Hi, next project is a four-axis SCARA robot arm. Customers in small-parts assembly and packing want to pick, turn and place parts from a table, two shifts a day in dry halls, so IP20 is enough. It needs 800 mm reach, 200 mm vertical stroke and 10 kg at most in the hand. It should work in to 250 mm from its own axis and sweep at least 240°. With light parts I want 9 m/s at the hand, 1 m/s up and down and 2,400°/s of tool rotation. Repeatability is ±0.03 mm. Bearings should last 20,000 hours.

It bolts to a steel table with four M8 on a 150 mm square, plus two 6 mm locating pins 150 mm apart, 30 mm behind the front bolts. The base, with its sockets but without plugs, gets 200 x 300 mm of table. Keep the arm under 26 kg so that two people can place it. Grippers clamp on a 25 mm h7 shaft end and need a 16 mm passage for hoses. Bring a 15-pin D-sub, an RJ45 and three air lines (two 6 mm, one 4 mm) out near the tool. Our existing controller supplies 200 V drives, 1,440 W over the four axes. The load mustn't drop at a power cut. If control is lost at full speed and full load, the arm must still halt at the end of its travel, as ISO 10218-1 asks; repairs after that are fine.

We'll build 3,000 a year, and the arm without its controller should cost us no more than €3,200. We do assembly, machining and test in house. Around us we have foundries, forges, plastics and rubber moulders, sheet metal and tube shops, gear cutters, grinders, platers, painters, and electronics and cable makers.

# The design

**What the hand does to the joints**

Full stretch with 10 kg sets the loads. The payload alone has 10 × 0.8² = 6.4 kg m² about the shoulder. With arms and drives I estimate 12.4 there and 2.35 about the elbow, rotors included. The lift can press on the work with 830 N at its peak, which tilts the shoulder by 830 × 0.8 = 664 N m. With the elbow at a right angle it twists the first arm by 830 × 0.375 = 311 N m.

I split the reach into 425 and 375 mm. Equal links of 400 would raise the payload's inertia at the elbow by 14 %. A second link of 350 would push the drives 25 mm back, and the roll motor would run into the elbow motor's plug. With the elbow at ±150° the hand comes in to √(425² + 375² − 2 × 425 × 375 × cos 30°) = 213 mm. The shoulder turns ±132°.

**Two arm joints with the same motor**

The elbow motor could stand over the base and drive through a belt. That would save 1.67 kg × 0.425² = 0.30 kg m², about 2 % of the shoulder's inertia, for a belt, two pulleys and their bearings. At €3,200 that is a poor trade, so the motor rides on the elbow. Both joints use the same 520 W servo motor, one each, and the same adapter flange. With two 200 W motors for the quill, this makes the controller's 1,440 W.

Strain wave reducers have no backlash, and their crossed roller bearings carry the tilt. The shoulder has size 25 at 80 to 1 and the elbow size 20 at 50 to 1. At 400°/s the shoulder motor makes 5,333 rpm. At 750°/s the elbow motor makes 125 × 51 = 6,375 of its 6,500 rpm; it rides on the output side and so makes one turn more. The reducers are the limit: amplifiers hold the joints to 63 N m rated and 137 peak, and to 25 and 56. Stretched with 10 kg, the shoulder gets 137 / 12.4 = 11 rad/s² and needs 0.6 s to reach top speed, so heavy parts move on gentler ramps.

Twelve M4 screws, each clamping 5.6 kN, hold the first arm on its reducer. By friction they carry 12 × 5.6 kN × 0.15 × 0.051 m = 514 N m, against 137 at peak. They sit on hardened washers and bare spot faces, because paint under a head would creep.

**One shaft that lifts and turns**

A screw beside the quill, say 60 mm off, would load the guides with 830 × 0.06 = 50 N m and need a carriage. I buy a hollow 25 mm ball screw spline instead, with an 18 mm bore and both nuts in their own bearings. Its lower end travels from 150 mm above the table face to 50 below it. Fully down, it hangs 248 mm out of the spline nut, and 100 N sideways bends the shaft by 0.18 mm.

The lift motor drives the screw nut 2 to 1. That gives 0.64 × 2 × 2π / 0.025 = 322 N before losses, and I rate it at 280. Quill and payload weigh about 107 N and ask 0.21 N m of the motor's brake, which holds 1.27. The roll motor's brake keeps the quill from turning meanwhile. The arms move level and need no brakes. When the tool turns, the screw nut must turn with it, or the quill would climb.

Roll needs about 9 to 1. One belt stage from 18 teeth would need a pulley 250 mm across, in a link half as wide. Two AT5 stages, 20 to 61 and 18 to 52, give 8.81. At 13.5 N m peak the second belt pulls 13.5 / 0.0414 = 326 N, against 425 N that its teeth carry at top speed, so it is 25 mm wide. All grooves fit the belt's tooth without play. The countershaft's upper bearing carries 650 N at 1,300 rpm: (9,700 / 650)³ × 10⁶ / (60 × 1,300) = 42,600 h.

**Links at 3,000 a year**

Milled from solid, the first arm would start as a 9.4 kg billet. At this volume and price, the base and both links are die cast in A380, and then milled and drilled where other parts seat. Arm 1 is a channel open below, with two stringers and crossed ribs against the twist. Arm 2 is a tub open above. A 10 mm aluminium plate closes its nose and carries the upper nut, and two pins keep the nuts in line. The shoulder motor stands inside the base, which keeps the footprint small.

The covers are moulded in flame-retardant PC-ABS. Motor plates, user panel and brackets are laser cut, and bent where needed. The large pulleys are turned from hobbed aluminium billets, and small shafts and collars from bar. One cap fits both screw recesses of arm 1.

**Halting a runaway**

At 6.98 rad/s the shoulder carries ½ × 12.4 × 6.98² = 302 J, plus about 20 J from a drive that still pushes. Urethane at some 1.3 J/cm³ would need 250 cm³, and the gap between base and arm is 13 mm high. A rigid lug would pass the blow straight into the castings.

So a 16 mm hardened pin under each arm meets a 10 mm steel block whose runner stands on waisted struts, and these bend for good. At the shoulder, four struts make eight hinges about 8 mm thick: 450 × 10 × 8² / 4 = 72 N m each. Over 21 mm that resists with 27 kN, and about 12 mm of stroke takes some 325 J. I rate this block at 340 J, but plate certified at 420 to 450 MPa is part of the design, and at 420 the same stroke takes only 303 J of the 322. The elbow's is rated at 235 J for about 209. With both joints at top speed the payload alone carries ½ × 10 × 10.5² = 551 J, and a halted first arm whips the second on. Struts and stroke must be resized for both cases. Thin urethane pads take gentle bumps 1° past the range.

The quill's upper collar lands on a urethane buffer and bears on a circlip good for 16 kN. A 10 kg load that falls through the whole stroke brings about 11. The lower collar has the same circlip under it, as its two set screws alone could slip in an upward crash.

**Wires past two turning joints**

One conduit arches from the base to arm 2, with a swivel at each end so that it takes no twist. The 16 mm bundle fills about half of its 23 mm bore and lies loose and greased between two ties. It twists by 260° a metre at most, where its stiffest members bear 334. Sockets and air unions end on a sloping panel on arm 2. A small gyro board on arm 2's frame helps to damp ringing and joins the encoder lines.

**Building and changing**

The shoulder motor, flange and reducer go into the base as one unit. The elbow reducer, countershaft and roll motor go into the frame. The quill, both nuts and their belts are built on the bench and lowered in whole, which is also how they are changed in the field. Then come arm 1, arm 2, the elbow motor, panel, harness and covers. The harness is a wear part. It plugs into the sockets' short leads, with slack to draw the rear plate 100 mm off.

**Check against the brief**

- Reach 800 mm and stroke 200 mm: met. Inner radius: met, 213 mm as drawn and 245 with the elbow stopped at ±145°, but behind the base the user's plugs stand in that room and need a keep-out zone. Sweep: met, 264°.
- 10 kg: the lift and its brake carry it. Arm stiffness is to be tested; I estimate 1.6 mm of sag at full stretch and a first mode near 7 Hz, which is soft: how long the hand rings, and whether the shoulder needs a stiffer reducer, has to be worked out. Catalogues usually allow reducer bearings of these sizes less than the full 664 and 311 N m of tilt; how often they bear it is to be tested too. The lift's amplifier must cap its push to suit them; what acceleration is left has to be worked out.
- Hand speed: met by the motors' speeds, 6.98 × 0.8 + 13.09 × 0.375 = 10.5 m/s. Cycle times are to be tested.
- Lift 1.1 m/s and roll 2,700°/s: met singly. Both at once would ask 6,180 rpm of a 6,000 rpm lift motor; at the brief's own speeds together it makes 5,600.
- ±0.03 mm: to be tested.
- 20,000 h: met at the countershaft with correctly set belts, but over-tight belts could cut it to about 19,000, so their tension must be measured when set. Catalogues usually give strain wave reducers some 7,000 h at rated torque and 2,000 rpm, so their life has to be worked out for the real duty. Motors, quill and harness are to be tested.
- Footprint: met, 170 x 270 mm over the air unions. Table bolts: met, on a 150 mm square. Pins: 150 mm apart and 30 behind the front bolts as asked, but two round H7 holes without a position tolerance may not take both; one must become a slot.
- Mass: 23 kg nominal, nearer 24 on my own tally; to be weighed.
- Shaft end 25 h7 and 18 mm passage: met. User services: met, 210 to 260 mm from the quill.
- 200 V and 1,440 W: met. IP20: to be tested.
- Load held at a power cut: met by the torque of the lift and roll brakes together, which need 0.21 and 0.05 N m of their 1.27 each.
- Halt at full speed and load: missed. The arms' blocks are too weak with both joints at top speed, and the tool's rotation has no hard stop. It needs one between spline pulley and frame, with a loose dog that leaves nearly a turn each way; its strength has to be worked out. Arms and lift are to be tested, once the blocks are resized, by pressing blocks and by a crash at full load; upward, the quill's lower collar strikes the spline nut steel on steel, which may bring more than its circlip's 16 kN. It needs a buffer above it; whether the 5 mm there are enough has to be worked out. The stop saves people, not the robot: the shoulder bearing will be dented, and reducers and pin seats need inspection. The boss under arm 1 has little to spare, so the first castings get X-rayed. Later ones can be porous too: its wall must grow, by a sum for the resized block's force. With the elbow past its range and the shoulder beyond about 80°, the quill can hit the base's rear. At ±145° the hand still comes in to 245 mm, so the elbow must stop there, and on stiffer struts, as the drawn ones would still let the quill through to the air unions; whether it then clears and the pins hold has to be worked out.
- €3,200: not costed; reducers, motors and quill have to be quoted first. Die castings, the shared motor, flange and cap, and laser-cut plates serve it.

The last 50 mm of stroke lie below the table face, and a gripper's length adds to them. To use the full stroke over its own table, the robot needs a plinth, an opening beside it or a taller base; the buyer has yet to say which. The conduit's swivels must also prove that they turn freely.

**A runaway isn't caught on every axis yet**

None of these changes is in the model that follows. Those to the stops and the pin hole hold up its release; the lift's cap is a setting, due before the lift first runs.

design.py (build123d, millimetres) builds the pieces and their assembly, and ends with product, the parts list, where each made piece names the folder of its shop programs. Its other words: bodies: what moves as one, the first standing still; joins: how the copies of a body hold; joints: a tree, each at 0 in the pose drawn; couples: gears, screws, belts and cables; order: each copy with the way it comes from, and how far; show: about six seconds of the product at work; stands: false if it is held, hung or bolted down; mounted: what a wall, door or bench holds; yearly: how many are made in a year; spec: the ratings, loads, sizes and flows of such a product; drives: what moves each axis; tools: tool points with their payload; unit: two parts of one bought reducer or screw; harnesses: wires and cables with their ends, holds and runs, cut to length; tolerances: datums, sizes and fits that matter, by piece. Part 1 of 4:

FILE: design.py
"""Four-axis SCARA robot: 800 mm reach, 200 mm stroke, 10 kg payload.

The pieces of a link are built about the axis of the joint that carries it, with x along the link and z from the table.
"""

import functools
import math
from collections import namedtuple

from build123d import *


Holes = namedtuple("Holes", "name at face way d depth tapped through sink reamed", defaults=(False, True, None, False))
Reducer = namedtuple("Reducer", "ratio teeth_d spline_d spline_h spline_pcd ring_d ring_h ring_pcd screw spline_seal hat_seal head_sink")
Motor = namedtuple("Motor", "frame flange_t pcd screw screws pilot pilot_h shaft shaft_l flat stator_l brake_l encoder_l rotor_d")
Belt = namedtuple("Belt", "small large teeth width z")
Bearing = namedtuple("Bearing", "d width inner_d shoulder_d z")
Circlip = namedtuple("Circlip", "shaft thickness groove_d groove_w width lug eye")
Socket = namedtuple("Socket", "flange_l flange_w pitch body_l body_w height depth pins pin_pitch")
Stop = namedtuple("Stop", "range r runner root_r struts strut_w waist back pins screws")
UP, DOWN, FORWARD = (0, 0, 1), (0, 0, -1), (0, -1, 0)
ON_FACE = (Align.CENTER, Align.CENTER, Align.MIN)
CUT = Mode.SUBTRACT


def polar(r, angle, about=(0, 0)):
    return about[0] + r * math.cos(math.radians(angle)), about[1] + r * math.sin(math.radians(angle))


def bolt_circle(d, count, first=0.0, about=(0, 0)):
    return [polar(d / 2, first + 360 * k / count, about) for k in range(count)]


def both_sides(*points):
    """Each point, and its twin across a link's middle plane."""
    return [(x, side * y) for x, y in points for side in (1, -1)]


def left_and_right(*points):
    """Each point, and its twin across the base's middle plane."""
    return [(side * x, y) for x, y in points for side in (1, -1)]


def pitch_r(teeth):
    return teeth * BELT_PITCH / (2 * math.pi)


def centres(belt):
    """The distance between the pulleys at which a belt is taut."""
    small, large = pitch_r(belt.small), pitch_r(belt.large)
    span = belt.teeth * BELT_PITCH / 2
    for _ in range(12):
        lean = math.asin((large - small) / span)
        span = (belt.teeth * BELT_PITCH - math.pi * (small + large) - 2 * lean * (large - small)) / (2 * math.cos(lean))
    return span


def small_phase(belt):
    """How far the small pulley is turned to meet a belt with an odd number of teeth."""
    return belt.teeth % 2 * 180 / belt.small


def stop_angle(stop):
    """From a stop block's middle to each end of its runner, so that the moving pin meets the bumper there just past the range."""
    return 180 - stop.range - OVERRUN - math.degrees(math.asin((STOP_PIN_D / 2 + BUMPER_T) / stop.r))


# Links, ranges and pose
ARM1_L, ARM2_L, STROKE = 425, 375, 200
SHOULDER_RANGE, ELBOW_RANGE, ROLL_RANGE = 132, 150, 360
SHOULDER_POSE, ELBOW_POSE, ROLL_POSE = 90, -120, 30  # each from the link before it; the base faces -y

# Threads, fits and castings
PITCH = {3: 0.5, 4: 0.7, 5: 0.8, 6: 1.0, 8: 1.25, 10: 1.5}
CLEAR = {3: 3.4, 4: 4.5, 5: 5.5, 6: 6.6}
TAP_RUNOUT = 2.5  # pitches of core hole under a blind thread
REAM_STOCK, REAM_RUNOUT = 0.2, 1  # a reamed hole is drilled so much smaller, and deeper
PILOT_PLAY, SHAFT_PLAY = 0.04, 0.02  # come off each spigot and shaft
SET_SCREWS = (0, 90)  # in a hub: one on the shaft's flat, one square to it
UNIT_THREAD_L, ROLLER_HALF = 10, 2.5  # in bought units
LEAD_IN = 0.5
RUNNING_GAP = 0.05  # between the rings of bought bearings, and round shafts in bought units
STOCK = 0.6  # on die-cast faces that are machined
DRAFT = 1
CAST_FILLET = 1.2

# Strain wave reducers, hat type, sizes 25 and 20
SHOULDER_GEAR = Reducer(80, 63, 85, 12, 77, 110, 22, 102, 4, 66, 90, 0)
ELBOW_GEAR = Reducer(50, 50, 70, 11, 62, 90, 19, 84, 3, 52, 74, 3.3)
HAT_T, FLEX_WALL = 3, 0.6
SPLINE_SCREWS, RING_SCREWS = 16, 12
SPLINE_FIRST, RING_FIRST = 11.25, 22.5  # angles of the first screws
SEAL_CORD, SEAL_GROOVE_W, SEAL_GROOVE_H = 1.5, 2.1, 1.15
GENERATOR_HUB_D, GENERATOR_HUB_FROM, GENERATOR_SCREW_AT = 32, 10, 17  # from the motor's face
PAD_D, PAD_L = 3.2, 2
# In arm 1 their screws bear on hardened washers and bare spot faces: 5.6 kN on an M4 presses 133 MPa, and 3.3 kN on an M3 137 MPa
HARD_WASHER, SPOT_FACE_D, SPOT_FACE_H = {4: (9, 4.3, 0.8), 3: (7, 3.2, 0.5)}, {4: 9.5, 3: 8}, 0.5

# AC servo motors of the 60 mm frame; a shaft bears 245 N across it 25 mm from the face, and the belts are set to 150 N
ARM_MOTOR = Motor(60, 7, 70, 5, 4, 50, 3, 14, 30, 1, 84, 0, 24, 32)
LIFT_MOTOR = ROLL_MOTOR = Motor(60, 7, 70, 5, 4, 50, 3, 14, 30, 1, 48, 29, 20, 32)
END_SHIELD, AIR_GAP = 11, 0.5
POWER_SOCKET, ENCODER_SOCKET = (14, 14, 16), (14, 10, 9)
POWER_PLUG, ENCODER_PLUG = (10, 10, 9.2), (10.2, 4.7, 4.9)  # Mini-Fit 2x2 and JST PH 4
POWER_SOCKET_AT = 36  # its mouth, behind the motor's face
ADAPTER_D, ADAPTER_T, ADAPTER_PILOT, ADAPTER_PILOT_H = 92, 8, 63, 5.5
MOTOR_SEAL, SPIGOT_SEAL, SPIGOT_GROOVE_Z = 53, 60, 9.5  # O-rings that keep the grease from the screw holes
ADAPTER_SCREWS = bolt_circle(82, 4, 22.5)

# Base
FOOT_W, FOOT_L, FOOT_T, FOOT_CORNER, FOOT_CROWN = 170, 180, 10, 6, 1.5
FOOT_BOLTS = left_and_right((75, -75), (75, 75))  # M8 table bolts on a 150 mm square
BOLT_SEAT_Z, BOLT_SEAT_D, BOLT_SEAT_H, BOLT_SEAT_OUT = 9.8, 50, 8, 16.5  # their seats are milled from the side
BOLT_SEATS = [(x + math.copysign(BOLT_SEAT_OUT, x), y) for x, y in FOOT_BOLTS]
FOOT_PINS, FOOT_PIN_D = left_and_right((75, -45)), 6  # H7, for the table's ISO 2338 locating pins
COLUMN_R, BASE_TOP = 66, 164
COLUMN_ROWS = [(10, 5), (12, 2.2), (15, 0.6), (19, 0), (139, 0), (147, 2.5)]  # height, and how far it stands out
FACET_Y, FACET_DRAFT = 62.5, 2  # a flat down the column's front, from the collar to the foot; it is crowned for the side slides
FACET_CORE, FACET_CORE_Z = (26, 3.5), 151  # lightens the collar over it, under the flange
BASE_REAR, BASE_CORNER = 160, 10  # the quill's collar clears all that stands on the rear by 5 mm
BASE_WALL, REAR_WALL, BASE_DECK, CORE_DRAFT = 3, 5, 5.5, 0.52
FOOT_POCKET_H, FOOT_RIM, FOOT_PAD, FOOT_CORE_D, WASHER_ROOM = 5, 4, 20, 7.4, 17
BASE_BORE = 96
WINDOW_W, WINDOW_H, WINDOW_Z, WINDOW_CORNER = 88, 112, 80, 6
DUCT_Y, DUCT_HOLE = 130, 32.5  # arm 1 clears the gland at the end of its stop's stroke
BASE_RIBS, BASE_RIB_Z, BASE_RIB_W = left_and_right((40.5, -40.5), (57.5, 139)), 4.5, 5.4  # the heads of the rear ones take the stop's screws
RIB_CORES = left_and_right(polar(62, -45))  # lighten the front ribs' heads, under the flange
BASE_EARTH, EARTH_LUG_Y, EARTH_LUG_Z = (-37, 129), 135, 123  # on a lug that hangs from the deck and faces the window
EARTH_LUG_FACE = EARTH_LUG_Y + BASE_RIB_W / 2 + (BASE_EARTH[1] - EARTH_LUG_Z) * math.tan(math.radians(CORE_DRAFT))
BOSS_D, POST_D, STOUT_POST_D, HANGING_BOSS_Z = 10, 8, 9, 150
SHEET_T, BOTTOM_T = 2, 1.5
REAR_PLATE_W, REAR_PLATE_H = 112, 132
REAR_SCREWS = left_and_right(*[(50, WINDOW_Z + step) for step in (-52, 0, 52)])
FLANGE_D, FLANGE_T, FLANGE_SPIGOT_H, FLANGE_RECESS = 136, 10, 3, 2
FLANGE_SCREWS = bolt_circle(120, 8, 22.5)
FLANGE_TOP, FLANGE_UNDER = BASE_TOP + FLANGE_T, BASE_TOP - FLANGE_SPIGOT_H
SHOULDER_SEAT = FLANGE_TOP - FLANGE_RECESS
SHOULDER_HAT = SHOULDER_SEAT + SHOULDER_GEAR.spline_h + SHOULDER_GEAR.ring_h + HAT_T
SHOULDER_MOTOR_Z = FLANGE_UNDER - ADAPTER_T

# Hard stops: a hardened pin under each arm meets a steel block, whose runner gives way on waisted struts that bend for good.
# They halt a runaway at full speed and load: in plate certified at 420 to 450 MPa, the shoulder's is rated 340 J and the elbow's 235 J, for one crash.
# Each lies about its joint's axis, with x through its middle, on two pins that take the blow; its screws hold it down.
SHOULDER_STOP_R, ELBOW_STOP_R, STOP_PIN_D, STOP_H = 82, 134, 16, 10
SHOULDER_STOP = Stop(SHOULDER_RANGE, SHOULDER_STOP_R, (70, 84), 112, (18, 30), 9, 5, [(98, 12), (108, 32), (92, 67), (148, 67), (148, 48), (130, 25)],
                     both_sides((115, 53.5)), [(y, x) for x, y in BASE_RIBS[2:]])
ELBOW_STOP = Stop(ELBOW_RANGE, ELBOW_STOP_R, (124, 137), 173, (16,), 9.5, 5.5, [(160, 28), (167, 45), (163, 58), (175, 58), (190, 36)],
                  both_sides((175, 25)), [(175, 0)])
STRUT_FILLET, BLOCK_CORNER = 3.5, 1.5
GLAND_NOTCH_D, ANCHOR_HEAD_ROOM = 40, 9  # in the shoulder's block
STOP_L, SHORT_STOP_L, STOP_PIN_LEAD = 45, 30, (0.8, 3)  # how deep the pins sit: the short one in arm 2
STOP_BORE, STOP_PIN_HOLE = STOP_PIN_D - 0.02, STOP_PIN_D + 0.3  # pressed into the castings with retaining compound, and loose in the blocks
STOP_BOSS_D, STRIKER_BOSS_D, STOP_SCREW_BOSS_D, STOP_CORE_D, STOP_RELIEF_D = 25, 28, 12, 13.8, 17.5
STOP_RIB_W, STOP_RIB_OFF, STOP_RIB_Z, STOP_RIB_L = 7, 7.5, (241, 253), 110  # two ribs tie arm 2's boss to both walls
STOP_SCREW, STOP_THREAD_L, STOP_SCREW_CORE = "ISO7380 M6x16", 12, (3.5, 12)  # with medium thread locker
STOP_WEB_W = 5  # ties arm 1's bosses to each other, to the stringers and to the hub
BUMPER_W, BUMPER_T = 12, 1  # urethane on the runners' ends, for an arm that is swung by hand
OVERRUN = 1  # degrees past the range
SHOULDER_STOPS, SHOULDER_STOP_SCREWS = ([(y, x) for x, y in points] for points in (SHOULDER_STOP.pins, SHOULDER_STOP.screws))
ELBOW_STOPS, ELBOW_STOP_SCREWS = ([(ARM1_L - x, y) for x, y in points] for points in (ELBOW_STOP.pins, ELBOW_STOP.screws))

# Arm 1
ARM1_R, ARM1_UNDER, ARM1_TOP, ARM1_EDGE = 61, 177, 229, 2
ARM1_WALL, ARM1_ROOF, ARM1_RIB, ARM1_DECK = 3.5, 5.2, 3.3, 6
ARM1_HUB_BORE, ARM1_FLANK = 113.2, 5.2  # the side walls run into both hubs at their full thickness
ARM1_HUB_D, ARM1_HUB_X = 112.4, 6  # a hub's outside lies off its axis, so that its wall is thickest where the stringers push
STRINGER_Y, STRINGER_W = 25, 4.2  # two ribs from hub to hub
SPOKES, SPOKE_W, SPOKE_RING_D = 8, 3.6, 42  # under the elbow's seat
ARM1_CROSSES = 3  # crossed ribs, the first through the stop's boss
RING_PILOT_H, PILOT_PAD_W, POCKET_CORNER = 8, 18, 2.2  # four pads centre the shoulder's reducer
ELBOW_SEAT = ARM1_TOP - 6
CAP_D, CAP_T, CAP_H, CAP_WELL_D = 113, 2, 6, 10
CAP_RECESS_D = 113.6

# Top cover; an inset is measured inward from the rim's outline
NOSE_R, TAIL_L, TAIL_W, TAIL_R = 60.5, 80, 140, 48
RIM_Z, SKIRT_Z, STEP_Z, ROOF_Z = 247, 319, 324, 453
SKIRT_INSET, STEP_INSET, FLANK_LEAN = 3, 6.5, 4.5
RIDGE_X, RIDGE_R, ROOF_SLOPE = 82, 60, 15
CREASE = [(-80, 422), (0, 422), (94, 419), (168, 410), (240, 394), (308, 375), (375, 356), (436, 342)]  # x and height of the line under the bevel
EAVES_INSET_TAIL, EAVES_INSET_NOSE = 28, 21.5
CREASE_BLEND, COVER_FILLET = 3, 1.5  # inside corners; outside ones have one wall more
NECK_ROWS = [(-2, 38, 15), (6, 31.5, 12), (13, 27.5, 8), (20, 25.5, 3)]  # height over the roof, radius, tilt
NECK_R, NECK_TOP = 24.7, 405
COVER_WALL = 3
SCOOP_X, SCOOP_Y, SCOOP_D, SCOOP_Z, SCOOP_SCREW_Y = 325, 57, 24, 321, 50.5
SCOOP_LIP_R, SCOOP_ROOT_R = 3, 1  # where a scoop meets the flank, outside and inside
PANEL_WINDOW_X, PANEL_WINDOW_W = (40, 184), 62
ELBOW_DUCT_X, DUCT_WINDOW_W, DUCT_WINDOW_L = -20, 52, 78  # with the conduit's elbow turned toward the quill, the cover lifts over it
ROOF_SCREWS = both_sides((30, 24))

# Arm 2's frame
FRAME_UNDER, FRAME_PAD_Z, HUB_D, HUB_UNDER = 246, 240, 104, 231
FRAME_TOP, FRAME_FLOOR, FRAME_WALL, FRAME_DECK, FRAME_RIB_W = 308, 3.5, 3.2, 7, 7.5
FRAME_INSET, FRAME_INSET_TOP = 6, 7
HUB_RIB_R, HUB_RIB_W, HUB_RIB_TOP, HUB_RIB_ANGLE = 48.8, 2.8, 304, 65  # two deep ribs stand on the elbow's hub and tie it to both walls
TOOLING_HOLES = [(90, 0), (205, 0)]  # cored, for the milling fixture
ELBOW_HAT = ELBOW_SEAT + ELBOW_GEAR.spline_h + ELBOW_GEAR.ring_h + HAT_T
DECK_Z = ELBOW_HAT + FRAME_DECK
ELBOW_MOTOR_Z = DECK_Z + ADAPTER_T

# Bottom cover: tray, keel and boss; each tier as nose radius, rear end and rear corner radius
TRAY_FLANGE, TRAY_TOP, TRAY_UNDER, TRAY_Z = (47.5, 250, 6), (47.5, 250, 32), (45, 255, 34), 226
KEEL_R, KEEL_Z, KEEL_REAR, KEEL_END_Z, KEEL_LEAN = 33, 213, 263, 222, 6
CHIN_R, CHIN_Z, CHIN_HOLE = 29.5, 198, 47
TRAY_WALL, TRAY_FILLET = 2, 1  # inside corners; outside ones have one wall more
TRAY_SCREWS = both_sides((371, 43), (256, 42.5))  # in a notch on each flank, and under the flange's two ears
TRAY_NOTCH_D, TRAY_NOTCH_Y = 16, 47

# Ball screw spline 25 x 25; both nuts turn in flanged bearings of catalogue size
QUILL_D, QUILL_BORE, QUILL_L, QUILL_Z, LEAD = 25, 18, 430, 150, 25
QUILL_FLAT, QUILL_FLAT_Z = 1, (8, 22)  # on the tool end of 25 h7
TRACK_R, TRACK_DEPTH, TRACK_FROM, TRACK_HALF_TURNS = 2, 1, 54, 31  # the track passes between the upper collar's screws, and runs out at the top
SPLINE_ANGLES, SPLINE_R, SPLINE_DEPTH = (70, 110, 250, 290), 1.5, 0.7
COLLAR_D, COLLAR_H, LOWER_COLLAR_Z, COLLAR_SCREWS = 40, 14, 179, (0, 180)
COLLAR_RECESS_D, COLLAR_RECESS_H = 34.5, 3.2  # each collar bears on a circlip that lies in it
QUILL_CLIP = Circlip(25, 1.2, 23.9, 1.3, 3, 4.4, 2)  # DIN 471, 16 kN
QUILL_CLIP_Z = QUILL_L - COLLAR_RECESS_H
LOWER_CLIP_Z = LOWER_COLLAR_Z - QUILL_Z + COLLAR_RECESS_H  # the lower circlip's upper face
BUFFER_BORE, BUFFER_H = 27, 10  # on the screw nut; it stops 10 kg that fall through the whole stroke with about 11 kN
NUT_RING_D, NUT_RING_H, NUT_FLANGE_D, NUT_FLANGE_T, NUT_PCD, NUT_END_D, NUT_BODY_D = 66, 25, 86, 7, 75, 52, 44
SPLINE_NUT_L, SCREW_NUT_L, SPLINE_NUT_PCD, SCREW_NUT_PCD = 71, 58, 44, 38
SPLINE_SEAT, SPLINE_FACE, SCREW_FACE = 250, CHIN_Z + SPLINE_NUT_L, 297
SPLINE_RING_Z, SCREW_RING_Z = SPLINE_SEAT + NUT_FLANGE_T - NUT_RING_H, 309
NUT_SCREWS = bolt_circle(NUT_PCD, 6, 0, (ARM2_L, 0))
NUT_PLATE_T, NUT_PLATE_REAR = 10, (240, 56.5)  # it runs back to the lift motor, and closes the frame's nose to a box
NUT_PLATE_TOP = FRAME_TOP + NUT_PLATE_T
GUIDE_HATCH_D = 40  # in the nut plate: the belt guide and its screws pass it
NUT_PLATE_SCREWS = both_sides((247, 50.5), (306, 49), (348, 48), polar(48, 35, (ARM2_L, 0)))
NUT_DOWELS, DOWEL_D, DOWEL_L, DOWEL_POSITION = [(384, 47.5), (366, -47.5)], 4, 16, 0.02  # they keep the two nuts in line
DIAMOND, DIAMOND_GRIP = (3, 6), 0.02  # the second is relieved toward the first, so that any quill unit fits any frame; its shank is r6

# AT5 belt drives
# At peak torque the belts pull 120, 109 and 326 N; at top speed their teeth in mesh are rated 140, 143 and 425 N, at rest 318, 282 and 618 N.
BELT_PITCH, BELT_BACK, BELT_LAND, BELT_TOOTH_H, BELT_TOOTH_TIP, BELT_FLANK = 5, 0.89, 0.61, 1.2, 2.5, 25
BELT_TOOTH_ROOT = BELT_TOOTH_TIP + 2 * BELT_TOOTH_H * math.tan(math.radians(BELT_FLANK))
GROOVE_W = BELT_TOOTH_ROOT + 2 * BELT_LAND * math.tan(math.radians(BELT_FLANK))  # on the pitch line: the belt's own tooth, which leaves no backlash
LIFT_BELT = Belt(20, 40, 100, 10, 301.5)
FIRST_BELT = Belt(20, 61, 115, 10, 260)
SECOND_BELT = Belt(18, 52, 75, 25, 280.5)
BELT_ROOM = 1  # beside a belt, on each side
PULLEY_BORE, PULLEY_WEB, SPLINE_CUP_D, SCREW_WEB_D = 27, 6, 68, 58
PULLEY_FLANGE_T, PULLEY_HUB_L, PULLEY_HUB_WALL = 1, 7, 5
SCREW_PULLEY_Z = (LIFT_BELT.z - LIFT_BELT.width / 2 - BELT_ROOM, LIFT_BELT.z + LIFT_BELT.width / 2 + BELT_ROOM)
LIFT_X = ARM2_L - centres(LIFT_BELT)
COUNTER_X = ARM2_L - centres(SECOND_BELT)
ROLL_X = COUNTER_X - centres(FIRST_BELT)
MOTOR_PLATE_T, PLATE_CORNER, SLOT_TRAVEL, WASHER_T = 5, 3.5, 4, 0.8
LIFT_PLATE, LIFT_SLOTS = (68, 112), both_sides((-23, 49), (23, 49))
ROLL_PLATE, ROLL_SLOTS, ROLL_PLATE_Z = (62, 92), both_sides((-20, 38), (20, 38)), 276
LIFT_MOTOR_Z, ROLL_MOTOR_Z = FRAME_TOP + MOTOR_PLATE_T, ROLL_PLATE_Z + MOTOR_PLATE_T

# Countershaft in a 6301 inside its pulley and a 6201 below: they carry 650 and 430 N, for 42000 h at top speed
UPPER_BEARING, LOWER_BEARING = Bearing(37, 12, 19.5, 31, 247), Bearing(32, 10, 18.4, 27.5, 229)
BEARING_BORE, BEARING_GRIP, BEARING_FLOAT = 12, 0.01, 0.2  # only the inner rings are pressed (k6); the outer ones slide (H7), and have end play
HOUSING_D, HOUSING_NECK_D, HOUSING_FLANGE_D, HOUSING_FLANGE_T, HOUSING_HOLE, SEAL_RELIEF = 44, 39, 74, 5, 49, 1
HOUSING_FLANK = [(12, -38), (22.5, -17), (22.5, 17), (12, 38)]  # the flange is cut back to this on both sides, to clear the bottom cover
HOUSING_SLOTS = both_sides((-7.5, 30), (7.5, 30))
PINION_Z = (SECOND_BELT.z - SECOND_BELT.width / 2 - BELT_ROOM, SECOND_BELT.z + SECOND_BELT.width / 2 + BELT_ROOM)
COUNTER_END_Z, COUNTER_HUB_Z, SLEEVE_Z = 226.5, UPPER_BEARING.z + UPPER_BEARING.width, LOWER_BEARING.z + LOWER_BEARING.width
COUNTER_RIM_Z = (FIRST_BELT.z - FIRST_BELT.width / 2 - BELT_ROOM, FIRST_BELT.z + FIRST_BELT.width / 2 + BELT_ROOM)
SHIM_D, SHIM_T = 18, 1  # DIN 988
SLEEVE_D, SLEEVE_BORE, SLEEVE_L = 18, 12.2, UPPER_BEARING.z - SLEEVE_Z
COUNTER_CUP_D, COUNTER_CUP_Z = 80, COUNTER_HUB_Z + SHIM_T
PINION_PCD = 18.5
PINION_SCREWS = bolt_circle(PINION_PCD, 4, small_phase(SECOND_BELT))  # through guide and pinion into the large pulley: they grip 18 N m against a peak of 4.7
COUNTER_CLIP = Circlip(12, 1, 11.5, 1.1, 1.8, 3.3, 1.7)  # DIN 471
GUIDE_D = 34

# User panel; places on its slope are measured from the ridge
PANEL_W, PANEL_TOP, PANEL_SLOPE_L = 67, ROOF_Z - COVER_WALL, 123
PANEL_LIP_H, PANEL_LIP_FROM = 12, 10  # both edges of the slope are folded down
PANEL_LEG_X, PANEL_FOOT_X, BEND_R = -46, -72, 2
PANEL_RIDGE_X = RIDGE_X - COVER_WALL * math.tan(math.radians(ROOF_SLOPE / 2))
PANEL_SLOPE = Pos(PANEL_RIDGE_X, 0, PANEL_TOP) * Rot(0, ROOF_SLOPE, 0)
PANEL_TIP_SCREWS = both_sides((115, 22))  # they hold the slope's free end up against the cover
PANEL_FEET, PILLARS = both_sides((-66, 14)), both_sides((55, 25))
PILLAR_AF, SPACER_AF, SPACER_L, SPACER_THREAD_L, CLINCH_HOLE = 10, 7, 65, 8, 5.4
TIE_BAR, TIE_BAR_Z, TIE_SLOT, TIE_SLOTS = (14, 82), PANEL_TOP - SPACER_L - 2 * SHEET_T, (6, 3), (-32.5, -8, 8, 32.5)
PILLAR_L = TIE_BAR_Z - ROLL_PLATE_Z
TIE_MOUNT_W, TIE_MOUNT_H, BASE_TIE = 19, 4.5, (10, 46)
FRAME_EARTH, LOCK_WASHER_T = (48, -56), 0.5
USER_DSUB = Socket(39.2, 12.5, 33.3, 25, 8.4, 6, 7, 15, 2.77)  # D-sub size A
SIGNAL_DSUB = Socket(53, 12.5, 47, 38.7, 8.4, 6, 7, 25, 2.77)  # D-sub size B
DSUB_SHELL_T, DSUB_INSERT_PROUD, DSUB_RIM = 0.4, 1.5, 0.8
LAN_JACK, LAN_PLUG = Socket(34, 17, 27, 17, 16, 3.5, 22, 8, 1), (11.9, 6.9, 12.5)  # RJ45, IEC 60603-7
POWER_INLET = Socket(66, 24, 57, 46, 17, 14, 10, 20, 4.2)
PANEL_SOCKETS = [(USER_DSUB, (69, 3), 90), (LAN_JACK, (85, -13), 90)]  # socket, place, turn
BUTTON_AT, AIR_AT, AIR_HOSES = (18, -10), [(42, 0), (33, 16), (51, 16)], (6, 6, 4)
LAMP_AT = (PILLARS[0][0], 0)  # upright on the level top, midway between the pillars
LAMP_D, LAMP_BASE_H, LAMP_LENS_H = 25, 13, 12
PANEL_THREAD, PANEL_HOLE, PANEL_NUT_AF, PANEL_NUT_H = 12, 12.3, 14, 2.5
UNION_OUT, UNION_HEX_H, RELEASE_GAP, RELEASE_H = {6: 15, 4: 14}, 4, 1, 3
UNION_IN, BUSH_L, SOCKET_FLANGE_T, SOCKET_HOLE, JACK_THREAD_L = 12, 18, 1.5, 3.2, 8
REAR_SOCKETS = [(POWER_INLET, (0, -16), 0), (SIGNAL_DSUB, (0, 10), 0), (USER_DSUB, (22, 34), 0), (LAN_JACK, (-24, 34), 0)]
REAR_AIR, REAR_EARTH = [(-24, -43), (24, -43), (0, -43)], (36, 12)
SHROUD_WALL, PIN_SUNK = 2, 4  # the power inlet's pins lie in a shroud

# Conduit and its fittings, M32 x 1.5
DUCT_D, DUCT_BORE, DUCT_THREAD, DUCT_THREAD_L = 31, 25, 32, 11
# Both ends swivel, so the conduit takes no twist. The 16 mm bundle fills 49 % of it and 42 % of the fittings: it lies loose and greased
# for the 1 m between its two ties, and twists by 260 degrees a metre at most, where its stiffest members bear 334.
CONDUIT_BORE, CONDUIT_L = 23, 735
DUCT_NECK_D, DUCT_NECK_H, DUCT_BODY_D, DUCT_NUT_D, DUCT_NUT_L = 38, 18, 33, 47, 30
DUCT_BEND_R, DUCT_BEND, DUCT_SEAT = 32, 45, 5
DUCT_FLATS, GLAND_FLATS, GLAND_HEX_H = 36, 34, 6
CONDUIT_ARCH = [(-4, 280), (-2, 360), (24, 450), (79, 527), (147, 571), (220, 585), (293, 576), (353, 551)]  # distance from the gland, and height
ANCHOR_D, ANCHOR_W, ANCHOR_FOLD, ANCHOR_FOLD_X, ANCHOR_TONGUE_X, ANCHOR_TIE_Z, ANCHOR_NOTCH = 42, 12, 150, 30, 8.8, 19, 4
ANCHOR_EARS, ANCHOR_EAR_W = both_sides((12, 30)), 14  # screwed to the base's deck
ANCHOR_SCREWS = [(y, DUCT_Y - x) for x, y in ANCHOR_EARS]
SWIVEL_H, SWIVEL_D, SWIVEL_THREAD_L, SWIVEL_MOUTH_R = 8, 29, 8, 2.5

# Gyro board
BOARD_X, BOARD_L, BOARD_W, BOARD_T, BOARD_CORNER = 147, 34, 114, 2, 2
BOARD_SCREWS = both_sides((-13, 52), (13, 52))
BOARD_PLUGS = {"J1": (0, -42), "J2": (-12, 37), "J3": (12, 2), "J4": (-12, 6), "J5": (12, 20), "J6": (-12, -10), "J7": (-12, 22), "J8": (-12, -25)}


def shifted(points, x):
    return [(x + u, v) for u, v in points]


def spline_screws(gear, about=(0, 0)):
    return bolt_circle(gear.spline_pcd, SPLINE_SCREWS, SPLINE_FIRST, about)


def ring_screws(gear):
    return bolt_circle(gear.ring_pcd, RING_SCREWS, RING_FIRST)


def motor_screws(motor):
    return bolt_circle(motor.pcd, motor.screws, 45)


# Drilled holes: where, from which face and which way, size, depth; a sink is a counterbore's diameter and depth
BASE_HOLES = [
    Holes("table bolts", FOOT_BOLTS, 0, UP, 9, FOOT_T + FOOT_CROWN),
    Holes("bottom plate", BASE_RIBS, BASE_RIB_Z, UP, 3, 7, True, False),
    Holes("shoulder flange", FLANGE_SCREWS, BASE_TOP, DOWN, 5, 10, True, False),
    Holes("stops", SHOULDER_STOPS, BASE_TOP, DOWN, STOP_BORE, STOP_L, reamed=True),
    Holes("stop screws", SHOULDER_STOP_SCREWS, BASE_TOP, DOWN, 6, STOP_THREAD_L, True, False),
    Holes("harness anchor", ANCHOR_SCREWS, BASE_TOP, DOWN, CLEAR[4], BASE_DECK),
    Holes("connector plate", REAR_SCREWS, BASE_REAR, FORWARD, 4, REAR_WALL + 1.5, True),
    Holes("earth", [BASE_EARTH], EARTH_LUG_FACE, FORWARD, 4, BASE_RIB_W + 0.5, True),
    Holes("locating pins", FOOT_PINS, 0, UP, FOOT_PIN_D, FOOT_T + FOOT_CROWN, reamed=True),
]
FLANGE_HOLES = [
    Holes("base screws", FLANGE_SCREWS, FLANGE_TOP, DOWN, CLEAR[5], FLANGE_T, sink=(10, 6)),
    Holes("circular spline", spline_screws(SHOULDER_GEAR), FLANGE_UNDER, UP, CLEAR[4], SHOULDER_SEAT - FLANGE_UNDER, sink=(8, 4.5)),
    Holes("motor flange", ADAPTER_SCREWS, FLANGE_UNDER, UP, 4, 7.2, True, False),
]
ADAPTER_HOLES = [
    Holes("motor", motor_screws(ARM_MOTOR), 0, UP, 5, ADAPTER_T, True),
    Holes("mounting", ADAPTER_SCREWS, 0, UP, CLEAR[4], ADAPTER_T),
]
ARM1_HOLES = [
    Holes("shoulder ring", ring_screws(SHOULDER_GEAR), SHOULDER_HAT + ARM1_DECK, DOWN, CLEAR[4], ARM1_DECK, sink=(SPOT_FACE_D[4], SPOT_FACE_H)),
    Holes("elbow spline", spline_screws(ELBOW_GEAR, (ARM1_L, 0)), ELBOW_SEAT, DOWN, CLEAR[3], ARM1_DECK),
    Holes("shoulder cap", [(0, 0)], ARM1_TOP - CAP_H, DOWN, 4, 8, True, False),
    Holes("elbow stops", ELBOW_STOPS, ARM1_TOP, DOWN, STOP_BORE, STOP_L, reamed=True),
    Holes("stop screw", ELBOW_STOP_SCREWS, ARM1_TOP, DOWN, 6, STOP_THREAD_L, True, False),
    Holes("elbow cap", [(ARM1_L, 0)], ARM1_UNDER + CAP_H, UP, 4, 8, True, False),
    Holes("shoulder stop", [(SHOULDER_STOP_R, 0)], ARM1_UNDER, UP, STOP_BORE, STOP_L, through=False, reamed=True),
]
FRAME_HOLES = [
    Holes("elbow ring", ring_screws(ELBOW_GEAR), ELBOW_HAT, UP, 3, FRAME_DECK, True),
    Holes("motor flange", [(x, -y) for x, y in ADAPTER_SCREWS], ELBOW_HAT, UP, 4, FRAME_DECK, True),
    Holes("elbow stop", [(ELBOW_STOP_R, 0)], STOP_RIB_Z[0], UP, STOP_BORE, SHORT_STOP_L, reamed=True),
    Holes("spline nut", NUT_SCREWS, FRAME_PAD_Z, UP, CLEAR[5], SPLINE_SEAT - FRAME_PAD_Z),
    Holes("countershaft housing", shifted(HOUSING_SLOTS, COUNTER_X), FRAME_PAD_Z, UP, 4, SPLINE_SEAT - FRAME_PAD_Z, True),
    Holes("bottom cover", TRAY_SCREWS, FRAME_PAD_Z, UP, 3, 5.5, True, False),
    Holes("plates, panel and earth", NUT_PLATE_SCREWS + shifted(LIFT_SLOTS, LIFT_X) + PANEL_FEET + [FRAME_EARTH], FRAME_TOP, DOWN, 4, 10, True, False),
    Holes("dowels", NUT_DOWELS, FRAME_TOP, DOWN, DOWEL_D, DOWEL_L / 2, through=False, reamed=True),
    Holes("board", shifted(BOARD_SCREWS, BOARD_X), FRAME_TOP, DOWN, 3, 7, True, False),
    Holes("roll motor plate", shifted(ROLL_SLOTS, ROLL_X), ROLL_PLATE_Z, DOWN, 4, 10, True, False),
    Holes("pillars", PILLARS, ROLL_PLATE_Z, DOWN, 5, 12, True, False),
]
NUT_PLATE_HOLES = [
    Holes("screw nut", NUT_SCREWS, NUT_PLATE_TOP, DOWN, 5, NUT_PLATE_T, True),
    Holes("top cover", both_sides((SCOOP_X, SCOOP_SCREW_Y)), NUT_PLATE_TOP, DOWN, 4, NUT_PLATE_T, True),
    Holes("frame screws", NUT_PLATE_SCREWS, NUT_PLATE_TOP, DOWN, CLEAR[4], NUT_PLATE_T, sink=(8, 5)),
    Holes("dowels", NUT_DOWELS, NUT_PLATE_TOP, DOWN, DOWEL_D, NUT_PLATE_T, reamed=True),
]
SHOULDER_BLOCK_HOLES, ELBOW_BLOCK_HOLES = ([
    Holes("pins", stop.pins, STOP_H, DOWN, STOP_PIN_HOLE, STOP_H),
    Holes("stop screws", stop.screws, STOP_H, DOWN, CLEAR[6], STOP_H, sink=(11, 3.5)),
] for stop in (SHOULDER_STOP, ELBOW_STOP))
SPLINE_PULLEY_HOLES = [Holes("nut screws", bolt_circle(SPLINE_NUT_PCD, 6), SPLINE_FACE, UP, CLEAR[5], PULLEY_WEB)]
COUNTERSHAFT_HOLES = [Holes("pulley screws", bolt_circle(PINION_PCD, 4), PINION_Z[1], DOWN, CLEAR[3], PINION_Z[1] - PINION_Z[0])]
COUNTER_PULLEY_HOLES = [Holes("pinion", PINION_SCREWS, PINION_Z[0], DOWN, 3, PINION_Z[0] - COUNTER_CUP_Z, True)]
PILLAR_HOLES = [Holes("stud", [(0, 0)], 0, UP, 5, 10, True, False), Holes("panel", [(0, 0)], PILLAR_L, DOWN, 4, 8.5, True, False)]
SCREW_PULLEY_HOLES = [Holes("nut screws", bolt_circle(SCREW_NUT_PCD, 6), SCREW_FACE, DOWN, CLEAR[6], PULLEY_WEB)]


# ---------------------------------------------------------------- features


def drum(d, z0, z1, at=((0, 0),), mode=Mode.ADD):
    """A round boss or bore between two heights, at each point."""
    with Locations(*[(x, y, min(z0, z1)) for x, y in at]):
        Cylinder(d / 2, abs(z1 - z0), align=ON_FACE, mode=mode)


def taper(d0, d1, z0, z1, at=((0, 0),), mode=Mode.ADD):
    """A cone from d0 at z0 to d1 at z1, at each point."""
    (z0, d0), (z1, d1) = sorted([(z0, d0), (z1, d1)])
    with Locations(*[(x, y, z0) for x, y in at]):
        Cone(d0 / 2, d1 / 2, z1 - z0, align=ON_FACE, mode=mode)


def drafted(d, tip, root, at=((0, 0),), mode=Mode.ADD, draft=DRAFT):
    """A cast boss or cored hole: d across at its tip, wider toward its root."""
    taper(d, d + 2 * abs(root - tip) * math.tan(math.radians(draft)), tip, root, at, mode)


def posts(d, tip, root, at=((0, 0),), draft=DRAFT):
    """Takes round bosses out of a casting's room, each d across at its tip and blended into the floor or ceiling."""
    way = math.copysign(1, tip - root)
    r = d / 2 + (abs(root - tip) - CAST_FILLET) * math.tan(math.radians(draft))
    with BuildPart() as post:
        with BuildSketch(Plane.XZ):
            with BuildLine():
                side = Polyline((r + CAST_FILLET, root), (0, root), (0, tip), (d / 2, tip), (r, root + way * CAST_FILLET))
                RadiusArc(side @ 0, side @ 1, way * 1.1 * CAST_FILLET)
            make_face()
        revolve()
    with Locations(*at):
        add(post.part, mode=CUT)


def scoops(d, floor, mouth, at, radius, draft=DRAFT):
    """Moulded recesses for screw heads, each d across at its floor and rounded into it."""
    with BuildPart() as scoop:
        drafted(d, floor, mouth, draft=draft)
        fillet(edges_at(scoop, floor), radius)
    with Locations(*at):
        add(scoop.part, mode=CUT)


def slot_between(start, end, width, mode=CUT):
    run = Vector(*end) - Vector(*start)
    with Locations(Vector(*start) + run / 2):
        SlotCenterToCenter(run.length, width, math.degrees(math.atan2(run.Y, run.X)), mode=mode)


def ribs(width, tip, root, at, spine, draft=DRAFT):
    """Takes screw bosses out of a casting's room, each run into the wall; the casting's spine goes from the origin to that point."""
    for x, y in at:
        outward = math.degrees(math.atan2(y - min(max(y, 0), spine[1]), x - min(max(x, 0), spine[0])))
        webs(width, tip, root, [((x, y), polar(2 * width, outward, (x, y)))], CUT, draft)


def webs(width, tip, root, runs, mode=CUT, draft=DRAFT):
    """Straight cast ribs, each between two points and wider toward its root."""
    for start, end in runs:
        with BuildSketch(Plane.XY.offset(tip)) as web:
            slot_between(start, end, width, Mode.ADD)
        extrude(web.sketch, amount=root - tip, taper=-draft, mode=mode)


def seat(d, mouth, floor, at=((0, 0),)):
    """A machined bore with a lead-in chamfer at its mouth."""
    drum(d, mouth, floor, at, CUT)
    taper(d + 2 * LEAD_IN, d, mouth, mouth + math.copysign(LEAD_IN, floor - mouth), at, CUT)


def block(length, width, z0, z1, at=((0, 0),), mode=Mode.ADD):
    with Locations(*[(x, y, min(z0, z1)) for x, y in at]):
        Box(length, width, abs(z1 - z0), align=ON_FACE, mode=mode)


def mouths(holes):
    return [(a, holes.face, b) if holes.way == FORWARD else (a, b, holes.face) for a, b in holes.at]


def drill(table):
    for holes in table:
        with Locations(*[Plane(mouth, z_dir=holes.way) for mouth in mouths(holes)]):
            Cylinder(holes.d / 2, holes.depth, align=ON_FACE, mode=CUT)
            if holes.tapped and not holes.through:
                Cylinder((holes.d - PITCH[holes.d]) / 2, holes.depth + TAP_RUNOUT * PITCH[holes.d], align=ON_FACE, mode=CUT)
            if holes.reamed and not holes.through:
                Cylinder((holes.d - REAM_STOCK) / 2, holes.depth + REAM_RUNOUT, align=ON_FACE, mode=CUT)
            if holes.sink:
                Cylinder(holes.sink[0] / 2, holes.sink[1], align=ON_FACE, mode=CUT)


def half_section(*corners):
    """The sketch for a revolve about z, from corners given as diameter and height."""
    with BuildSketch(Plane.XZ) as section:
        with BuildLine():
            Polyline(*[(d / 2, z) for d, z in corners], close=True)
        make_face()
    return section.sketch


def edges_at(part, z):
    return part.edges().filter_by(lambda edge: all(abs((edge @ t).Z - z) < 1e-4 for t in (0, 0.4, 1)))


# ---------------------------------------------------------------- base


def base_outline(z, out=0.0, rear=BASE_REAR):
    """The column's round front, run straight back to the connector face."""
    r = COLUMN_R + out
    with BuildSketch(Plane.XY.offset(z)) as outline:
        with BuildLine():
            ThreePointArc((-r, 0), (0, -r), (r, 0))
            FilletPolyline((r, 0), (r, rear), (-r, rear), (-r, 0), radius=BASE_CORNER + out)
        make_face()
    return outline.sketch


def base_inside(z, gap=0.0):
    """The room's outline, which follows the flat on the column's front."""
    with BuildSketch(Plane.XY.offset(z)) as outline:
        add(base_outline(0, -BASE_WALL - gap, BASE_REAR - REAR_WALL - gap))
        with Locations((0, BASE_WALL + STOCK + gap - FACET_Y)):
            Rectangle(2 * COLUMN_R, COLUMN_R, align=(Align.CENTER, Align.MAX), mode=CUT)
    return outline.sketch


@functools.cache
def base_outside():
    with BuildPart() as column:
        rows = [(-STOCK, COLUMN_ROWS[0][1]), *COLUMN_ROWS, (BASE_TOP + STOCK, COLUMN_ROWS[-1][1])]
        loft([base_outline(z, out) for z, out in rows], ruled=True)
        with BuildSketch(Plane.YZ) as facet:
            collar_z, collar_out = COLUMN_ROWS[-1]
            Polygon(*[(-FACET_Y - out, z) for z, out in rows[:-2]], (-COLUMN_R - collar_out - 1, collar_z), (-FOOT_L, collar_z), (-FOOT_L, -STOCK), align=None)
        for side in (1, -1):
            extrude(facet.sketch, amount=COLUMN_R / 2, dir=(side, math.tan(math.radians(FACET_DRAFT)), 0), mode=CUT)
    with BuildPart() as body:
        # The foot is crowned on top and at both ends, as draft for the side slides.
        with BuildSketch(Plane.XY.offset(-STOCK)) as foot:
            corner_y = FOOT_L / 2 - FOOT_CROWN
            Polygon((0, -FOOT_L / 2), (FOOT_W / 2, -corner_y), (FOOT_W / 2, corner_y), (0, FOOT_L / 2), (-FOOT_W / 2, corner_y), (-FOOT_W / 2, -corner_y), align=None)
            fillet(foot.vertices().filter_by(lambda v: abs(v.X) > 1), FOOT_CORNER)
        extrude(amount=2 * FOOT_T)
        with BuildSketch(Plane.XZ):
            Polygon((-FOOT_W, -FOOT_T), (FOOT_W, -FOOT_T), (FOOT_W, FOOT_T - FOOT_CROWN), (0, FOOT_T + FOOT_CROWN), (-FOOT_W, FOOT_T - FOOT_CROWN), align=None)
        extrude(amount=FOOT_L, both=True, mode=Mode.INTERSECT)
        add(column.part)
    return body.part

@functools.cache
def base_room():
    ceiling = BASE_TOP - BASE_DECK
    with BuildPart() as room:
        extrude(base_inside(-STOCK), amount=ceiling + STOCK, dir=UP, taper=CORE_DRAFT)
        fillet(edges_at(room, ceiling), CAST_FILLET)
        ribs(BASE_RIB_W, BASE_RIB_Z, ceiling, BASE_RIBS, (0, BASE_REAR), CORE_DRAFT)
        ribs(BASE_RIB_W, EARTH_LUG_Z, ceiling, [(BASE_EARTH[0] + BASE_RIB_W, EARTH_LUG_Y)], (0, BASE_REAR), CORE_DRAFT)
        ribs(BOSS_D, HANGING_BOSS_Z, ceiling, [(x, y) for x, y in FLANGE_SCREWS if y < 0], (0, BASE_REAR), 3 * DRAFT)
        drafted(STOUT_POST_D, HANGING_BOSS_Z, ceiling, [(x, y) for x, y in FLANGE_SCREWS if y > 0], CUT, 3 * DRAFT)
        ribs(BASE_RIB_W, HANGING_BOSS_Z, ceiling, [(x, y) for x, y in FLANGE_SCREWS if 0 < y < abs(x)], (0, BASE_REAR), 3 * DRAFT)
        posts(STOP_BOSS_D, BASE_TOP - STOP_L, ceiling, SHOULDER_STOPS)
        ribs(STOP_SCREW_BOSS_D, HANGING_BOSS_Z, ceiling, SHOULDER_STOP_SCREWS, (0, BASE_REAR), 3 * DRAFT)
        # The foot is cored out from below, with a rib from each front bolt's pad to the column.
        with BuildSketch(Plane.XY.offset(-STOCK)) as pockets:
            Rectangle(FOOT_W - 2 * FOOT_RIM, FOOT_L - 2 * (FOOT_RIM + FOOT_CROWN))
            slot_between((0, 0), (0, BASE_REAR), 2 * COLUMN_R)
            for bolt in FOOT_BOLTS[:2]:
                slot_between((0, 0), bolt, 1.5 * FOOT_RIM)
            for x, y in FOOT_PINS:
                slot_between((x, y), (2 * x, y), 2 * FOOT_PIN_D)
            with Locations(*[(x, y + math.copysign(FOOT_PAD - WASHER_ROOM, y) / 2) for x, y in FOOT_BOLTS]):
                Rectangle(FOOT_PAD, FOOT_PAD, mode=CUT)
            fillet(pockets.vertices(), POCKET_CORNER)
            with Locations(*[(x, y + math.copysign(WASHER_ROOM + 1, y) / 2) for x, y in FOOT_BOLTS]):
                SlotOverall(FOOT_PAD - 2 * BASE_WALL, BASE_WALL)
            with Locations(*left_and_right((COLUMN_R + 1, BASE_RIBS[2][1]))):
                SlotOverall(FOOT_PAD, BASE_WALL, 90)
        extrude(amount=FOOT_POCKET_H + STOCK, taper=4 * DRAFT)
        for d, at in ((FOOT_CORE_D, FOOT_BOLTS), (FOOT_PIN_D - 2, FOOT_PINS)):
            drafted(d, FOOT_T - 2, -STOCK, at, draft=2 * DRAFT)
    return room.part


@functools.cache
def base_window():
    with BuildPart() as window:
        with BuildSketch(Plane((0, BASE_REAR, WINDOW_Z), x_dir=(1, 0, 0), z_dir=FORWARD)):
            RectangleRounded(WINDOW_W, WINDOW_H, WINDOW_CORNER)
        extrude(amount=2 * REAR_WALL, taper=3 * DRAFT)
    return window.part


@functools.cache
def base_deck_cores():
    with BuildPart() as cores:
        for d, at, tip in ((BASE_BORE - 3 * STOCK, [(0, 0)], BASE_TOP - BASE_DECK), (DUCT_HOLE, [(0, DUCT_Y)], BASE_TOP - BASE_DECK),
                           (STOP_SCREW_CORE[0], SHOULDER_STOP_SCREWS, BASE_TOP - STOP_SCREW_CORE[1]), (3, FLANGE_SCREWS + RIB_CORES, BASE_TOP - 8.5)):
            drafted(d, tip, BASE_TOP + STOCK, at, draft=2 * DRAFT)
        drafted(STOP_CORE_D, BASE_TOP - STOP_L, BASE_TOP + STOCK, SHOULDER_STOPS)
        webs(FACET_CORE[1], FACET_CORE_Z, BASE_TOP + STOCK, [left_and_right((FACET_CORE[0] / 2, -FACET_Y))], Mode.ADD, 2 * DRAFT)
    return cores.part


@functools.cache
def base_casting():
    with BuildPart() as casting:
        add(base_outside())
        for hollow in (base_room(), base_window(), base_deck_cores()):
            add(hollow, mode=CUT)
    return casting.part


def make_base():
    with BuildPart() as base:
        add(base_casting())
        split(bisect_by=Plane.XY, keep=Keep.TOP)
        split(bisect_by=Plane.XY.offset(BASE_TOP), keep=Keep.BOTTOM)
        seat(BASE_BORE, BASE_TOP, BASE_TOP - BASE_DECK)
        drum(BOLT_SEAT_D, BOLT_SEAT_Z, BOLT_SEAT_Z + BOLT_SEAT_H, BOLT_SEATS, CUT)
        drill(BASE_HOLES)
    return base.part


# ---------------------------------------------------------------- arm 1


@functools.cache
def arm1_casting():
    shoulder, elbow = [(0, 0)], [(ARM1_L, 0)]
    inside_r, ceiling = ARM1_R - ARM1_FLANK, ARM1_TOP - ARM1_ROOF
    with BuildPart() as pockets:
        with BuildSketch(Plane.XY.offset(ARM1_UNDER)) as cells:
            with Locations((ARM1_L / 2, 0)):
                Rectangle(ARM1_L, 2 * inside_r)
            with Locations(*both_sides((ARM1_L / 2, STRINGER_Y))):
                Rectangle(ARM1_L, STRINGER_W, mode=CUT)
            with Locations((ARM1_HUB_X, 0), (ARM1_L - ARM1_HUB_X, 0)):
                Circle(ARM1_HUB_D / 2, mode=CUT)
            for k in range(2 * ARM1_CROSSES):
                for side in (1, -1):
                    with Locations((SHOULDER_STOP_R + (k + 0.5) * inside_r, side * inside_r / 2)):
                        SlotCenterToCenter(math.sqrt(2) * inside_r, ARM1_RIB, rotation=45 * side * (-1) ** k, mode=CUT)
            with Locations((ARM1_R, 0)):
                Rectangle(2 * (SHOULDER_STOP_R - ARM1_R), STOP_WEB_W, mode=CUT)
            with Locations((SHOULDER_STOP_R, 0)):
                Circle(STRIKER_BOSS_D / 2, mode=CUT)
                Rectangle(STOP_WEB_W, 2 * STRINGER_Y, mode=CUT)
                Rectangle(ARM1_RIB, 2 * ARM1_R, mode=CUT)
            with Locations(*ELBOW_STOPS):
                Circle(STOP_BOSS_D / 2, mode=CUT)
            slot_between(*ELBOW_STOPS, STOP_WEB_W)
            with Locations(*elbow):
                Circle(ARM1_HUB_BORE / 2)
                Circle(SPOKE_RING_D / 2, mode=CUT)
                with PolarLocations(0, SPOKES // 2, 0, 180):
                    Rectangle(ARM1_HUB_BORE + 1, SPOKE_W, mode=CUT)
            fillet(cells.vertices(), POCKET_CORNER)
        extrude(amount=ceiling - ARM1_UNDER, taper=DRAFT)
        fillet(edges_at(pockets, ceiling), CAST_FILLET)
    with BuildPart() as casting:
        with BuildSketch(Plane.XY.offset(ARM1_UNDER)):
            with Locations((ARM1_L / 2, 0)):
                SlotCenterToCenter(ARM1_L, 2 * ARM1_R)
        extrude(amount=ARM1_TOP - ARM1_UNDER, taper=DRAFT)
        fillet(edges_at(casting, ARM1_TOP), ARM1_EDGE)
        add(pockets.part, mode=CUT)
        # The shoulder's hub: reducer below the deck, screw heads and cap above it
        taper(ARM1_HUB_BORE, ARM1_HUB_BORE - 1.2, ARM1_UNDER, SHOULDER_HAT - STOCK, shoulder, CUT)
        with BuildSketch(Plane.XY.offset(SHOULDER_HAT - STOCK)):
            with PolarLocations(0, 2, 45, 180):
                Rectangle(2 * ARM1_R, PILOT_PAD_W)
            Circle(ARM1_HUB_BORE / 2 + 1, mode=Mode.INTERSECT)
            Circle((SHOULDER_GEAR.ring_d - 3 * STOCK) / 2, mode=CUT)
        extrude(amount=STOCK - RING_PILOT_H, taper=3 * DRAFT)
        drafted(CAP_RECESS_D - 0.5, SHOULDER_HAT + ARM1_DECK, ARM1_TOP, shoulder, CUT, 2 * DRAFT)
        drafted(POST_D, ARM1_TOP - CAP_H, SHOULDER_HAT + ARM1_DECK, shoulder, draft=3 * DRAFT)
        fillet(edges_at(casting, SHOULDER_HAT + ARM1_DECK), CAST_FILLET / 2)
        # The elbow's hub: the seat hangs from the roof
        drafted(CAP_RECESS_D, ARM1_UNDER + CAP_H, ARM1_UNDER, elbow, CUT, 3 * DRAFT)
        drafted(SPOKE_RING_D - 3 * SPOKE_W, ceiling, ARM1_UNDER, elbow, CUT)
        drafted(ELBOW_GEAR.spline_d + 2 * ARM1_WALL, ELBOW_SEAT - ARM1_DECK, ceiling, elbow, draft=3 * DRAFT)
        drafted(ELBOW_GEAR.spline_d - 3 * STOCK, ELBOW_SEAT + STOCK, ARM1_TOP, elbow, CUT, 3 * DRAFT)
        drafted(POST_D, ARM1_UNDER + CAP_H, ELBOW_SEAT - ARM1_DECK, elbow)
        # The stops' bosses are cored, those of the elbow's pins from both ends
        drafted(STOP_CORE_D, ARM1_TOP - STOP_L + ARM1_WALL, ARM1_TOP, ELBOW_STOPS, CUT)
        drafted(STOP_RELIEF_D, ARM1_TOP - STOP_L, ARM1_UNDER, ELBOW_STOPS, CUT, 3 * DRAFT)
        drafted(STOP_CORE_D, ceiling - 1, ARM1_UNDER, [(SHOULDER_STOP_R, 0)], CUT)
        drafted(STOP_SCREW_BOSS_D, ARM1_TOP - STOP_THREAD_L - ARM1_ROOF, ceiling, ELBOW_STOP_SCREWS, draft=3 * DRAFT)
        drafted(STOP_SCREW_CORE[0], ARM1_TOP - STOP_SCREW_CORE[1], ARM1_TOP, ELBOW_STOP_SCREWS, CUT, 2 * DRAFT)
    return casting.part


def make_arm_1():
    with BuildPart() as arm:
        add(arm1_casting())
        seat(SHOULDER_GEAR.ring_d, SHOULDER_HAT - RING_PILOT_H, SHOULDER_HAT)
        seat(ELBOW_GEAR.spline_d, ARM1_TOP, ELBOW_SEAT, [(ARM1_L, 0)])
        drum(SPOT_FACE_D[3], ARM1_UNDER, ELBOW_SEAT - ARM1_DECK + SPOT_FACE_H, spline_screws(ELBOW_GEAR, (ARM1_L, 0)), CUT)
        drill(ARM1_HOLES)
    return arm.part


# ---------------------------------------------------------------- arm 2: frame and covers


def arm2_outline(z, inset=0.0):
    """Round nose about the quill, straight flanks, and a tail with two large corners."""
    corner = (TAIL_R - TAIL_L, TAIL_W / 2 - TAIL_R)
    run = ARM2_L - corner[0]
    flank = math.degrees(math.acos((TAIL_R - NOSE_R) / math.hypot(run, corner[1])) - math.atan2(corner[1], run))
    nose = both_sides(polar(NOSE_R - inset, flank, (ARM2_L, 0)))
    start, middle, end = (both_sides(polar(TAIL_R - inset, angle, corner)) for angle in (flank, 135, 180))
    with BuildSketch(Plane.XY.offset(z)) as outline:
        with BuildLine():
            Line(*end)
            ThreePointArc(end[1], middle[1], start[1])
            Line(start[1], nose[1])
            ThreePointArc(nose[1], (ARM2_L + NOSE_R - inset, 0), nose[0])
            Line(nose[0], start[0])
            ThreePointArc(start[0], middle[0], end[0])
        make_face()
    return outline.sketch


def tier_outline(z, tier, inset=0.0):
    """A tier under the nose: round about the quill, and square with round corners behind."""
    r, rear, corner = tier[0] - inset, tier[1] + inset, tier[2] - inset
    with BuildSketch(Plane.XY.offset(z)) as outline:
        with BuildLine():
            ThreePointArc((ARM2_L, -r), (ARM2_L + r, 0), (ARM2_L, r))
            FilletPolyline((ARM2_L, r), (rear, r), (rear, -r), (ARM2_L, -r), radius=corner)
        make_face()
    return outline.sketch


def hub_ribs(floor):
    """Each follows the hub's rim, before or behind the elbow's motor, and turns outward to the walls."""
    inner, outer = HUB_RIB_R - HUB_RIB_W / 2, HUB_RIB_R + HUB_RIB_W / 2
    with BuildPart() as pair:
        with BuildSketch(Plane.XY.offset(HUB_RIB_TOP)):
            with BuildLine():
                sides = []
                for r, aside in ((inner, HUB_RIB_W / 2), (outer, -HUB_RIB_W / 2)):
                    knee = polar(r, HUB_RIB_ANGLE + math.degrees(math.asin(aside / r)))
                    knees, tips = both_sides(knee), both_sides(polar(TAIL_W / 2 - r, HUB_RIB_ANGLE, knee))
                    ThreePointArc(knees[0], (r, 0), knees[1])
                    sides.append(zip(knees, tips))
                for inside, outside in zip(*sides):
                    Polyline(*inside, *reversed(outside))
            make_face()
            mirror(about=Plane.YZ)
        extrude(amount=HUB_RIB_TOP - floor, dir=DOWN, taper=-DRAFT)
    return pair.part
